**Hand-over after visit: bobbin for a PQ40/40 transformer**

The customer winds switch-mode transformers and needs a vertical coil former for a PQ40/40 core, with one winding section and twelve terminals. Volume is 300,000 a year.

**Core (IEC 63093-13), two halves**
- Post 14.9 ±0.3 mm; round window 37 ±0.6 mm; window height of the pair 29.5 mm; pair about 40 mm tall and 40 mm long.
- Depth 28 ±0.6 mm at the outer legs, whose edges stand at least 28 mm apart. The back is a bow tie: a round waist about as wide as the post, from which the sides open at 19°.
- The halves must close on each other, not on the former, and must not turn on it by more than 5°.

**Board (IEC 60097 grid)**
- 1.6 mm thick, holes 1.5 mm. Two rows 38.1 mm apart, six holes each: pitch 5.08 mm, with a 15.24 mm gap in the middle.
- Former within 47 × 45 mm, at most 50 mm above the board.
- Terminals at least 1 mm through the board. At least 3.5 mm of height for soldered wire wraps above it.

**Winding**
- At least 210 mm² of winding section inside the core window.
- Machine wound. The start lead must reach its terminal without crossing later layers. Some heavy leads leave at the top.
- Wire pulls a terminal sideways with 10 N, up to 1.5 mm from its root. Pull-out at least 20 N.
- Operators must be able to find terminal 1.

**Electrical and heat**
- 3 A per terminal. The finished transformer is tested at 3,750 V rms.
- At least 0.8 mm of solid insulation between winding and the core's post and backs.
- 130 °C continuous; terminals dip-soldered at 350 °C for 3 s; UL 94 V-0.

We have the usual component maker's shop: presses, machining, wire and strip work, plastics and rubber moulding, and assembly, with outside toolmakers, platers and material suppliers.

---

**What the core and board leave me**

I draw the former pins up. Z runs along the tube, X across the two pin rows, and Y along them. The core's outer legs stand at the ±Y ends, so the ±X sides are open and the terminals and leads belong there.

The largest post is 15.2 and the smallest window 36.4. I set the bore at 15.5 at its narrowest and the flanges at 35.7 diameter, which leaves 0.35 a side at the rim. The length over the flanges is 29.0, in a window 29.5 high. The ferrite halves then meet before they squeeze the former.

With flanges 1.25 thick at the centre, 26.5 of winding width remains. A tube of 17.7 outside gives (35.7 − 17.7)/2 × 26.5 = 238 mm² against the 210 asked. A tube wall of 1.5 would also pass, at 228 mm², and would be easier to mould. I choose 1.1 because those 10 mm² are winding room the customer can use. The 0.8 mm insulation limit is the floor I must not cross.

**Surviving the solder dip**

Glass-filled PBT would mould faster, but it melts near 225 °C. A terminal dipped at 350 °C carries that heat straight into its seat, and the wire is pulling on it. A thermoset does not melt, so I take black phenolic in a UL 94 V-0 bobbin grade, good for 150 °C continuous.

Phenolic flashes, and flash cuts enamel. The bare body therefore has to be tumbled or blasted before it has pins. That rules out moulding the pins in, since they would go through the deflashing too. Instead, I core twelve blind holes and press the pins in afterwards.

**Walls that do two jobs**

Something has to stop the core turning, and something has to hold the former off the board. Four corner feet would fit inside the 45 mm limit, but they would do only the second job. I use walls beside the core's back for both.

On each flange the walls follow the bow tie. Their inner faces slant at 19° and would cross the centre line 8.0 from the axis. The walls are about 1.3 thick at the root. At the bore each has a thicker pad, curved at radius 8.1, which keeps solid phenolic between ferrite and leads. It clears the largest round waist, 7.6 in radius, by 0.5. During winding, the mandrel's driver can engage between the same walls.

On the pin side the walls run on past the outer legs with a 29.5 passage between them, 0.45 a side for the deepest core. Their free edges stand on the board, 4.5 beyond the pin blocks, and that height holds the wraps. The top walls are 5.6 high. The core's back is about (40 − 29.5)/2 = 5.25 thick, so they cover it. Each top wall has one square end and one that ramps down at 45° to its ear.

**Getting the start lead out**

The simple route for the start lead is over the flange rim, but there it lies down the full 9 mm of the flange face and every later layer presses on it. I cut an opening through the pin-side flange and between the pin blocks instead, almost to the tube: its root is 9.7 from the axis in the flange, and the tube's surface is at 8.85. Between the blocks it is 5.5 wide. The lead drops to within 0.85 of the tube. From the opening it runs under the overhanging block and up a 1.8 wide slot beside its pin.

To leave that way under the blocks, the pin-side flange stops 16.05 from the axis in X. The top flange has the same V notch, 10 wide at its mouth, for flying leads. Four ears beside these notches carry the ends of the top walls. They reach about 12.7 from the axis in Y, so they pass between the legs' edges, 28 apart. Two ears also have a small lip, 0.3 proud.

The blocks are 42 across and 40 long overall. One outer corner is bevelled by 2 to mark pin 1.

**The pins**

I choose 1.0 mm wire for the 1.5 mm holes. The hole in the body supports the wire from 0.25 below the block's face, where its lead-in cone ends. The lever is therefore 1.75, and 10 N × 1.75 / (π × 1.0³/32) = 178 MPa. Hard-drawn phosphor bronze carries that, while soft copper would bend. Wire of 0.8 would see 348 MPa.

Current is no problem: 3 A / 0.785 mm² = 3.8 A/mm². Over 11 mm of bronze, at about 0.115 Ω·mm²/m, that is 1.6 mΩ and 15 mW, which warms the pin by under 2 K from end to end.

Length adds up as 3.0 buried, 4.5 for the standoff and 3.5 beyond it, so 11.0. The hole is 3.2 deep, which lets the press set the height without bottoming the pin.

The holes are cored at 0.99 +0.06/0. A plain 1.0 pin would be loose in the widest of them, so the buried end gets a straight knurl, 1.10 over its crests and 2.2 long, which still bites at 1.05. For 20 N at a friction of 0.3, the knurl needs 20/(0.3 × π × 1.0 × 2.2) ≈ 10 MPa of mean pressure.

Wire tinned on the reel suits 3.6 million pins a year. It is cut, bevelled 0.15 at both ends to enter body and board, and knurled. Turning would make chips for no gain in shape.

**What the mould asks**

At 300,000 a year a hardened mould is right. Its halves part along the tube, and two slides form the winding space, meeting at X = 0. The winding faces fall away from that seam by 0.5°, so the flanges thin from 1.25 to about 1.1 at the rims. Slots, notches and block undersides all open towards the slides.

The bore needs draft too. A single core would take 29 × tan 0.5° = 0.25 off the tube wall at one end and leave 0.85. Two cores meeting at mid-length leave 0.97 at each mouth.

I gate into the four pin blocks, away from the winding faces. Eight ejectors push on the blocks' top faces and leave shallow round marks. Edges where wire leaves the winding space are rounded. Shrinkage of 0.7% applies to the pin rows as well, so they sit at 38.10/0.993 = 38.37 in the steel.

**Order of assembly**

1. Mould the body, degate and deflash it, then gauge bore and holes.
2. Cut, bevel and knurl the pins.
3. Locate the body by its bore, support the blocks from behind, and press the pins in knurl first until 8.0 stands out.
4. Check pin height, position and grip, look for cracked blocks, and pack in trays.

No bought part goes in beyond the wire.

**Check against the brief**

- **Core fit:** met at the post, window and legs. Clearance on the largest post is 0.3 on diameter, on the smallest window 0.35 a side, and on the deepest core 0.45 a side.
- **Clamping force:** met at nominal sizes, with 0.5 of play in height. Length must be gauged.
- **Core turning:** met for the half on the pin side. A gap of 0.75 at 20 from the axis gives about 2°, and about 3° with the smallest core. The other half has only the top walls beside its back, so its play, and the fit of the backs' slanting sides past the pads, are to be tested on a core.
- **Board pattern:** met; rows, pitch and gap are as given.
- **Space:** met, at 42 × 40 and 44.5 above the board.
- **Wrap height and pin length:** met, at 4.5, and 3.5 − 1.6 = 1.9 through the board.
- **Winding section:** met, at 238 mm² inside the core window. On the open sides, the outermost 1.8 of a full winding has no pin-side flange beside it. Only (16.05 − 8.85) × 26.5 = 191 mm² is flanged all round, apart from the notches, so whether the layers above that stay put on the machine is open. If the customer can't hold them, the flange must reach further out.
- **Leads and pin 1 mark:** met for the top leads, by the 10 wide notch, and for the mark, by the bevel of 2. The start lead still climbs 9.7 − 8.85 = 0.85 of flange, where later layers of thinner wire would cross it. For such wire the notch must go deeper; the customer has yet to name his sizes.
- **Solid insulation:** met, at 0.97 in the tube at its mouths and about 1.1 at the flange rims.
- **3,750 V:** to be tested on wound units. The tube sees 3.75/0.97 = 3.9 kV/mm. From an end pin round the wall to ferrite touching it is about 4.4, less the thickness of the wrap. The winder still needs margins and sleeves.
- **Side load:** met by the wire, at 178 MPa against a yield of about 500 when hard-drawn. The block around it is to be tested.
- **Pull-out:** to be tested. I estimate 38 N for the smallest knurl in the widest hole.
- **Current:** met, at 3.8 A/mm² and under 2 K of warming.
- **130 °C and V-0:** met if the grade ordered is listed for both at 0.97 thick or thinner.
- **Solder dip:** to be tested on pinned bodies.

Two other weak spots remain. The tube and parts of the flanges are thinner than the 1.2 I would like for phenolic, so the first shots must prove that they fill. In the narrowest hole the pin's plain shank is also 0.01 oversize. Taken as purely elastic, I estimate 53 MPa of hoop stress against the 28 I would allow. Before release the hole's lower limit must rise to the thickest wire, 1.00 at least, with the upper kept at 1.05. The first pieces must still be checked for cracks and the core pins sized to suit.

design.py (build123d, millimetres) builds the pieces and their assembly, and ends with product, the parts list, where each made piece names the folder of its shop programs. Its other words: joins: how the copies of a body hold; order: each copy with the way it comes from, and how far; part_of: the larger machine; yearly: how many are made in a year; spec: the ratings, loads, sizes and flows of such a product; tools: tool points with their payload; tolerances: datums, sizes and fits that matter, by piece.

FILE: design.py
"""Vertical 12-pin coil former for a PQ40/40 ferrite core. It stands upside down, pins up, on its top walls."""
from math import cos, radians, tan

from build123d import *


# Pins, for holes of 1.5 on the board grid of IEC 60097
ROW_X = 38.1 / 2
PITCH = 5.08
PIN_YS = [1.5 * PITCH, 2.5 * PITCH, 3.5 * PITCH]
PIN_D = 1.0
PIN_OUT = 8.0
PIN_BEVEL = 0.15
PIN_IN = 3.0  # pressed in to a set height, clear of the hole's floor
KNURL_FROM, KNURL_TO = 0.5, 2.7  # a straight knurl on the buried end, drawn plain
KNURL_D, KNURL_TEETH = 1.1, 12  # over its crests, which cut their own grooves in the hole
HOLE_D, HOLE_DEPTH = 0.99, 3.2  # cored just under the wire's size: the shank guides and the knurl grips
HOLE_LIMITS = [0, 0.06]  # the knurl still bites in the widest hole
LEAD_IN_D = 1.5

# Tube and flanges, for the post (14.9) and window (37 x 29.5) of a PQ40/40 core, IEC 63093-13
BORE_D = 15.5  # at the waist, from which it widens to both mouths
TUBE_D = 17.7
LENGTH = 29.0
FLANGE_D = 35.7
FLANGE_T = 1.25
EAR_X, EAR_Y = 18.6, 12.7
NOTCH_ROOT = 9.7
NOTCH_MOUTH = 10.0
NOTCH_ANGLE = 20
LIP, LIP_W, LIP_T = 0.3, 6.6, 0.6

# Walls that locate the back of that core (28 deep)
WALL = 1.3
WING_X = 8.0  # where a wing's inner face would cross the centre line
WING_ANGLE = 19
PAD_R, PAD_Y = 8.1, 3.4
PASSAGE = 29.5
TOP_WALL_H = 5.6
RAMP_X = 13.3
STANDOFF = 4.5
SKIRT = 1.1

# Pin blocks
BLOCK_X, BLOCK_Y, BLOCK_H = 21.0, 20.0, 5.0
BLOCK_RISE = 0.4
OPENING, OPENING_ROOT = 5.5, 9.4
STEP_Y = 5.2
SLOT_W = 1.8
PIN_1_BEVEL = 2.0
EJECTOR_MARKS = [(15.0, 8.9, 2.0, 0.25), (17.4, 15.2, 1.5, 0.1)]  # x, y, diameter, depth

# Draft and radii
DRAFT = 0.5
WALL_R, BLEND_R, EDGE_R, CORNER_R = 0.15, 0.2, 0.3, 0.5
KNEE_R, NOTCH_R, ROOT_R = 0.9, 1.7, 2.0

SLOPE = tan(radians(DRAFT))
BACK_X = PASSAGE / 2 + WALL
Z_WAIST = TOP_WALL_H + LENGTH / 2
Z_SEAT = TOP_WALL_H + LENGTH
Z_BLOCK = Z_SEAT + BLOCK_RISE
Z_SKIRT = Z_BLOCK - SKIRT
Z_DECK = Z_BLOCK + BLOCK_H
Z_BOARD = Z_DECK + STANDOFF
Z_PIN = Z_DECK - PIN_IN
QUARTERS = [(1, 1), (1, -1), (-1, -1), (-1, 1)]
PIN_PLACES = [(i * ROW_X, j * y) for i, j in QUARTERS for y in sorted(PIN_YS, reverse=i == j)]
PIN_L = PIN_IN + PIN_OUT


def both_sides(*points):
    """An outline that is symmetric about the X axis, from its corners on the +Y side."""
    return [*points, *[(x, -y) for x, y in reversed(points) if y]]


def corners(plan, *points):
    """The corners of a plan that lie nearest to these points and to their mirror images."""
    return [plan.vertices().sort_by_distance((x, y, 0))[0] for x, y in both_sides(*points)]


def wing(y, behind=0):
    """The point at y on a wing's inner face, or so far behind it."""
    return WING_X + y * tan(radians(WING_ANGLE)) + behind / cos(radians(WING_ANGLE)), y


def slab(x, y):
    """The outline from the centre line out to x, narrowing by the draft of the slide."""
    return both_sides((x, y - (x - BACK_X) * SLOPE), (0, y + BACK_X * SLOPE))


def drafted(plan, z, height, angle=DRAFT):
    """A plan extruded from the level z, its sides leaning in by the angle."""
    with BuildPart() as prism:
        extrude(Pos(Z=z) * plan, height, dir=(0, 0, 1))
        draft(prism.faces().filter_by(Plane.XY, reverse=True), Plane((0, 0, z), z_dir=(0, 0, height)), angle)
    return prism.part


def notch():
    """The V notch through which leads cross a flange."""
    root = NOTCH_ROOT, NOTCH_MOUTH / 2 - (EAR_X - NOTCH_ROOT) * tan(radians(NOTCH_ANGLE))
    with BuildSketch() as plan:
        Polygon(*both_sides((EAR_X, NOTCH_MOUTH / 2), root))
        fillet(corners(plan, root), NOTCH_R)
    return plan.sketch


def bow_tie():
    """The room for the back of a core half, between the wings and their pads."""
    with BuildSketch() as plan:
        Circle(PAD_R)
        Polygon((0, 0), wing(PAD_Y), wing(FLANGE_D / 2), (0, FLANGE_D / 2))
        mirror(about=Plane.YZ)
        mirror(about=Plane.XZ)
        fillet(plan.vertices().filter_by(lambda v: 1 < abs(v.Y) < PAD_R), EDGE_R)
    return plan.sketch


def bay():
    """The room behind a wall, away from the core."""
    knee, root = wing(EAR_Y - WALL, WALL), wing(0, WALL)
    with BuildSketch() as plan:
        Polygon(*both_sides((BLOCK_X, EAR_Y - WALL), knee, root))
        fillet(corners(plan, root), ROOT_R)
        fillet(corners(plan, knee), EDGE_R)
    return plan.sketch


def core_seat():
    """The room between the pin-side walls: the bow tie, widened at both ends for the core's outer legs."""
    with BuildSketch() as plan:
        add(bow_tie())
        with Locations(*both_sides((0, EAR_Y + BLOCK_Y / 2))):
            Rectangle(PASSAGE, BLOCK_Y)
        for side in (1, -1):
            fillet(corners(plan, (side * wing(EAR_Y)[0], EAR_Y)), KNEE_R)
            fillet(corners(plan, (side * PASSAGE / 2, EAR_Y)), CORNER_R)
    return drafted(plan.sketch, Z_SKIRT, Z_BOARD - Z_SKIRT, -DRAFT)


def half_spool():
    """Half of the tube and flanges. The winding faces fall away from the seam where the slides meet."""
    with BuildSketch() as eared:
        Circle(FLANGE_D / 2)
        split(bisect_by=Plane.YZ)
        Polygon(*slab(EAR_X, EAR_Y))
        add(notch(), mode=Mode.SUBTRACT)
        fillet(corners(eared, wing(EAR_Y), (EAR_X, EAR_Y), (EAR_X, NOTCH_MOUTH / 2)), CORNER_R)
    with BuildSketch() as trimmed:  # notched alike, and cut off under the pin blocks
        Circle(FLANGE_D / 2)
        Polygon(*slab(BACK_X, BLOCK_Y), mode=Mode.INTERSECT)
        add(notch(), mode=Mode.SUBTRACT)
        fillet(trimmed.vertices().group_by(Axis.X)[-1], CORNER_R)
    section = Plane.XZ.shift_origin((0, 0, Z_WAIST))
    half_width = LENGTH / 2 - FLANGE_T
    mouth = BORE_D / 2 + LENGTH / 2 * SLOPE, LENGTH / 2
    with BuildPart() as spool:
        extrude(Pos(Z=TOP_WALL_H) * eared.sketch, FLANGE_T)
        extrude(Pos(Z=Z_SEAT) * trimmed.sketch, -FLANGE_T)
        with BuildSketch(section):
            Polygon(*both_sides((BLOCK_X, half_width + BLOCK_X * SLOPE), (0, half_width)))
        extrude(amount=BLOCK_Y, both=True, mode=Mode.SUBTRACT)
        flats = spool.faces().filter_by(lambda f: abs(f.normal_at().Z) > 0.9).sort_by(Axis.Z)[1:]
        fillet(flats.edges().filter_by_position(Axis.X, 1, BLOCK_X), EDGE_R)
        with Locations((0, 0, Z_WAIST)):
            Cylinder(TUBE_D / 2, LENGTH, rotation=(0, 0, 90))
        split(bisect_by=Plane.YZ)
        tube = spool.faces().filter_by(GeomType.CYLINDER).sort_by(SortBy.AREA)[-1]
        fillet(tube.edges().filter_by(GeomType.LINE, reverse=True), CORNER_R)
        with BuildSketch(section) as bore:
            Polygon(*both_sides((BORE_D / 2, 0), mouth, (TUBE_D / 2, LENGTH / 2), (0, LENGTH)))
            fillet(corners(bore, mouth), CORNER_R)
        revolve(axis=Axis.Z, mode=Mode.SUBTRACT)
    return spool.part


def top_wall():
    """A wall on the eared flange. One end is square; the other ramps down to its ear at 45 degrees."""
    with BuildSketch() as plan:
        Polygon(*slab(EAR_X, EAR_Y))
        add([bow_tie(), bay()], mode=Mode.SUBTRACT)
        fillet(corners(plan, wing(EAR_Y)), KNEE_R)
        fillet(corners(plan, (EAR_X, EAR_Y - WALL), (EAR_X, EAR_Y))[:3], CORNER_R)
    with BuildPart() as wall:
        add(drafted(plan.sketch, TOP_WALL_H, -TOP_WALL_H))
        fillet(wall.edges().group_by(Axis.Z)[0], WALL_R)
        extrude(Pos(Z=TOP_WALL_H) * plan.sketch, CORNER_R)
        with BuildSketch(Plane.XZ):
            Polygon((RAMP_X - 1, -1), (BLOCK_X, -1), (BLOCK_X, BLOCK_X - RAMP_X))
        extrude(amount=BLOCK_Y, mode=Mode.SUBTRACT)
    return wall.part


def pin_blocks(has_pin_1):
    """The two blocks of a pin row, with their lead slots and the lead opening between them."""
    root = OPENING_ROOT, OPENING / 2 - (ROW_X - OPENING_ROOT) * SLOPE
    with BuildSketch() as plan:
        Polygon(*slab(BLOCK_X, BLOCK_Y))
        if has_pin_1:
            chamfer(corners(plan, (BLOCK_X, BLOCK_Y))[0], PIN_1_BEVEL)
        Polygon(*both_sides((BLOCK_X, STEP_Y), (ROW_X, STEP_Y), (ROW_X, OPENING / 2), root), mode=Mode.SUBTRACT)
        with Locations(*both_sides(*[(BLOCK_X, y + PITCH / 2) for y in PIN_YS[:2]])):
            Rectangle(2 * (BLOCK_X - ROW_X), SLOT_W, mode=Mode.SUBTRACT)
        fillet(plan.vertices().filter_by(lambda v: v.X > BACK_X), CORNER_R)
        fillet(corners(plan, root), ROOT_R)
    with BuildPart() as blocks:
        extrude(Pos(Z=Z_SKIRT) * plan.sketch, SKIRT + BLOCK_H)
        split(bisect_by=Plane((BACK_X, 0, Z_BLOCK), z_dir=(-SLOPE, 0, 1)))
        rims = blocks.edges().filter_by(Axis.Z, reverse=True)
        fillet(rims.filter_by(lambda e: e.center().X > 1), EDGE_R)
    return blocks.part


def terminal_side(has_pin_1):
    """A row of pin blocks, with the skirt that ties it to the flange and the wall that stands on the board."""
    with BuildSketch() as skirt:
        Polygon(*slab(BACK_X, BLOCK_Y))
        add(notch(), mode=Mode.SUBTRACT)
        fillet(skirt.vertices().group_by(Axis.X)[-1], CORNER_R)
    with BuildSketch() as standoff:
        Polygon(*slab(BACK_X, BLOCK_Y - WALL_R))
        add(bay(), mode=Mode.SUBTRACT)
        fillet(standoff.vertices().group_by(Axis.X)[-1], CORNER_R)
    with BuildPart() as side:
        extrude(Pos(Z=Z_SKIRT) * skirt.sketch, SKIRT + CORNER_R)
        fillet(side.edges().group_by(Axis.Z)[0], EDGE_R)
        add(pin_blocks(has_pin_1))
        add(drafted(standoff.sketch, Z_DECK - EDGE_R, STANDOFF + EDGE_R))
        add(core_seat(), mode=Mode.SUBTRACT)
        fillet(side.edges().group_by(Axis.Z)[-1], WALL_R)
    return side.part


def wing_blends():
    """The blends between the four wings and the flat of the pin-side flange."""
    seat = split(core_seat(), Plane.XY.offset(Z_SEAT), mode=Mode.PRIVATE)
    with BuildPart() as blends:
        with BuildSketch(Plane.XY.offset(Z_SEAT)):
            Circle(FLANGE_D / 2 - 2 * EDGE_R)
            Circle(PAD_R + ROOT_R, mode=Mode.SUBTRACT)
        extrude(amount=2 * BLEND_R)
        add(seat, mode=Mode.INTERSECT)
        add(seat.fillet(BLEND_R, seat.edges().group_by(Axis.Z)[0]), mode=Mode.SUBTRACT)
    return blends.part


def make_body():
    """One moulding with twelve cored pin holes, in black general-purpose phenolic of a UL 94 V-0 bobbin grade."""
    with BuildPart() as body:
        add([half_spool(), top_wall()])
        mirror(about=Plane.YZ)
        add(terminal_side(has_pin_1=True))
        mirror(terminal_side(has_pin_1=False), Plane.YZ)
        add(wing_blends())
        with Locations(*[(x, y, Z_DECK) for x, y in PIN_PLACES]):
            CounterSinkHole(HOLE_D / 2, LEAD_IN_D / 2, HOLE_DEPTH, counter_sink_angle=90)
        for x, y, d, depth in EJECTOR_MARKS:
            with Locations(*[(i * x, j * y, Z_DECK) for i, j in QUARTERS]):
                Hole(d / 2, depth)
        with BuildSketch(Plane.XY.offset(TOP_WALL_H)):
            with Locations(*both_sides((EAR_X, (NOTCH_MOUTH / 2 + EAR_Y) / 2))):
                RectangleRounded(2 * LIP, LIP_W, WALL_R)
        extrude(amount=LIP_T)
    return body.part


def make_pin():
    """Tinned bronze wire, bevelled to enter body and board, with a straight knurl against pulling out and turning."""
    with BuildPart() as pin:
        with BuildSketch():
            Circle(PIN_D / 2)
        extrude(amount=PIN_L)
        chamfer(pin.edges().filter_by(GeomType.CIRCLE), PIN_BEVEL)
    return pin.part


if __name__ == "__main__":
    body, pin = make_body(), make_pin()
    assembly = Compound(children=[
        Location((0, 0, 0)) * body,  # Body-1
        *[Location((x, y, Z_PIN)) * pin for x, y in PIN_PLACES],  # Pin
    ])

PINS = [f"Pin-{n + 1}" for n in range(len(PIN_PLACES))]
product = {
    "name": "Vertical PQ40/40 coil former, 12 pins",
    "yearly": 300000,
    "pieces": {
        "Body": {"folder": "body", "material": "bakelite", "finish": "black plastic"},
        "Pin": {"folder": "pin", "material": "phosphor bronze", "finish": "tin"},
    },
    "joins": [[name, "Body-1", "press"] for name in PINS],
    "order": [{"put": ["Body-1"]}, {"put": PINS, "from": [0, 0, 1], "travel": PIN_L}],
    "tolerances": {"Body": {"features": [{"at": [x, y, Z_DECK - HOLE_DEPTH / 2], "size": HOLE_LIMITS} for x, y in PIN_PLACES]}},
    "part_of": "switch-mode transformer",
    "spec": {  # estimates for a usual transformer on this former: volts from row to row, amps and ka (0.1 s) for one pin
        "size": [2 * BLOCK_X, 2 * BLOCK_Y, Z_DECK + PIN_OUT],
        "grams": 11,
        "mates": [["Body-1", "PQ40/40 bobbin", [0, 0, Z_SEAT], [0, 0, 1]],
                  ["Pin-1", "board grid 2.54", [*PIN_PLACES[0], Z_BOARD], [0, 0, 1]]],
        "swap": {"pull": [0, 0, -1], "grip": "Body-1", "release": "unsolder", "live": False, "tools": True},
        "volts": 400, "amps": 3, "hz": 100000, "ka": 0.1, "watts_lost": 5, "cooling": "AN", "ip": 0,
        "loads": [{"on": "Pin-1", "newtons": 20, "way": [0, 0, 1]},  # pull test on a terminal
                  {"on": "Pin-2", "newtons": 10, "way": [1, 0, 0], "at": [*PIN_PLACES[1], Z_DECK + 1.5]},  # wire on its wrap
                  {"on": "Body-1", "newtons": 100, "way": [0, 0, -1]}],  # a hand, between standoffs and top walls
    },
}
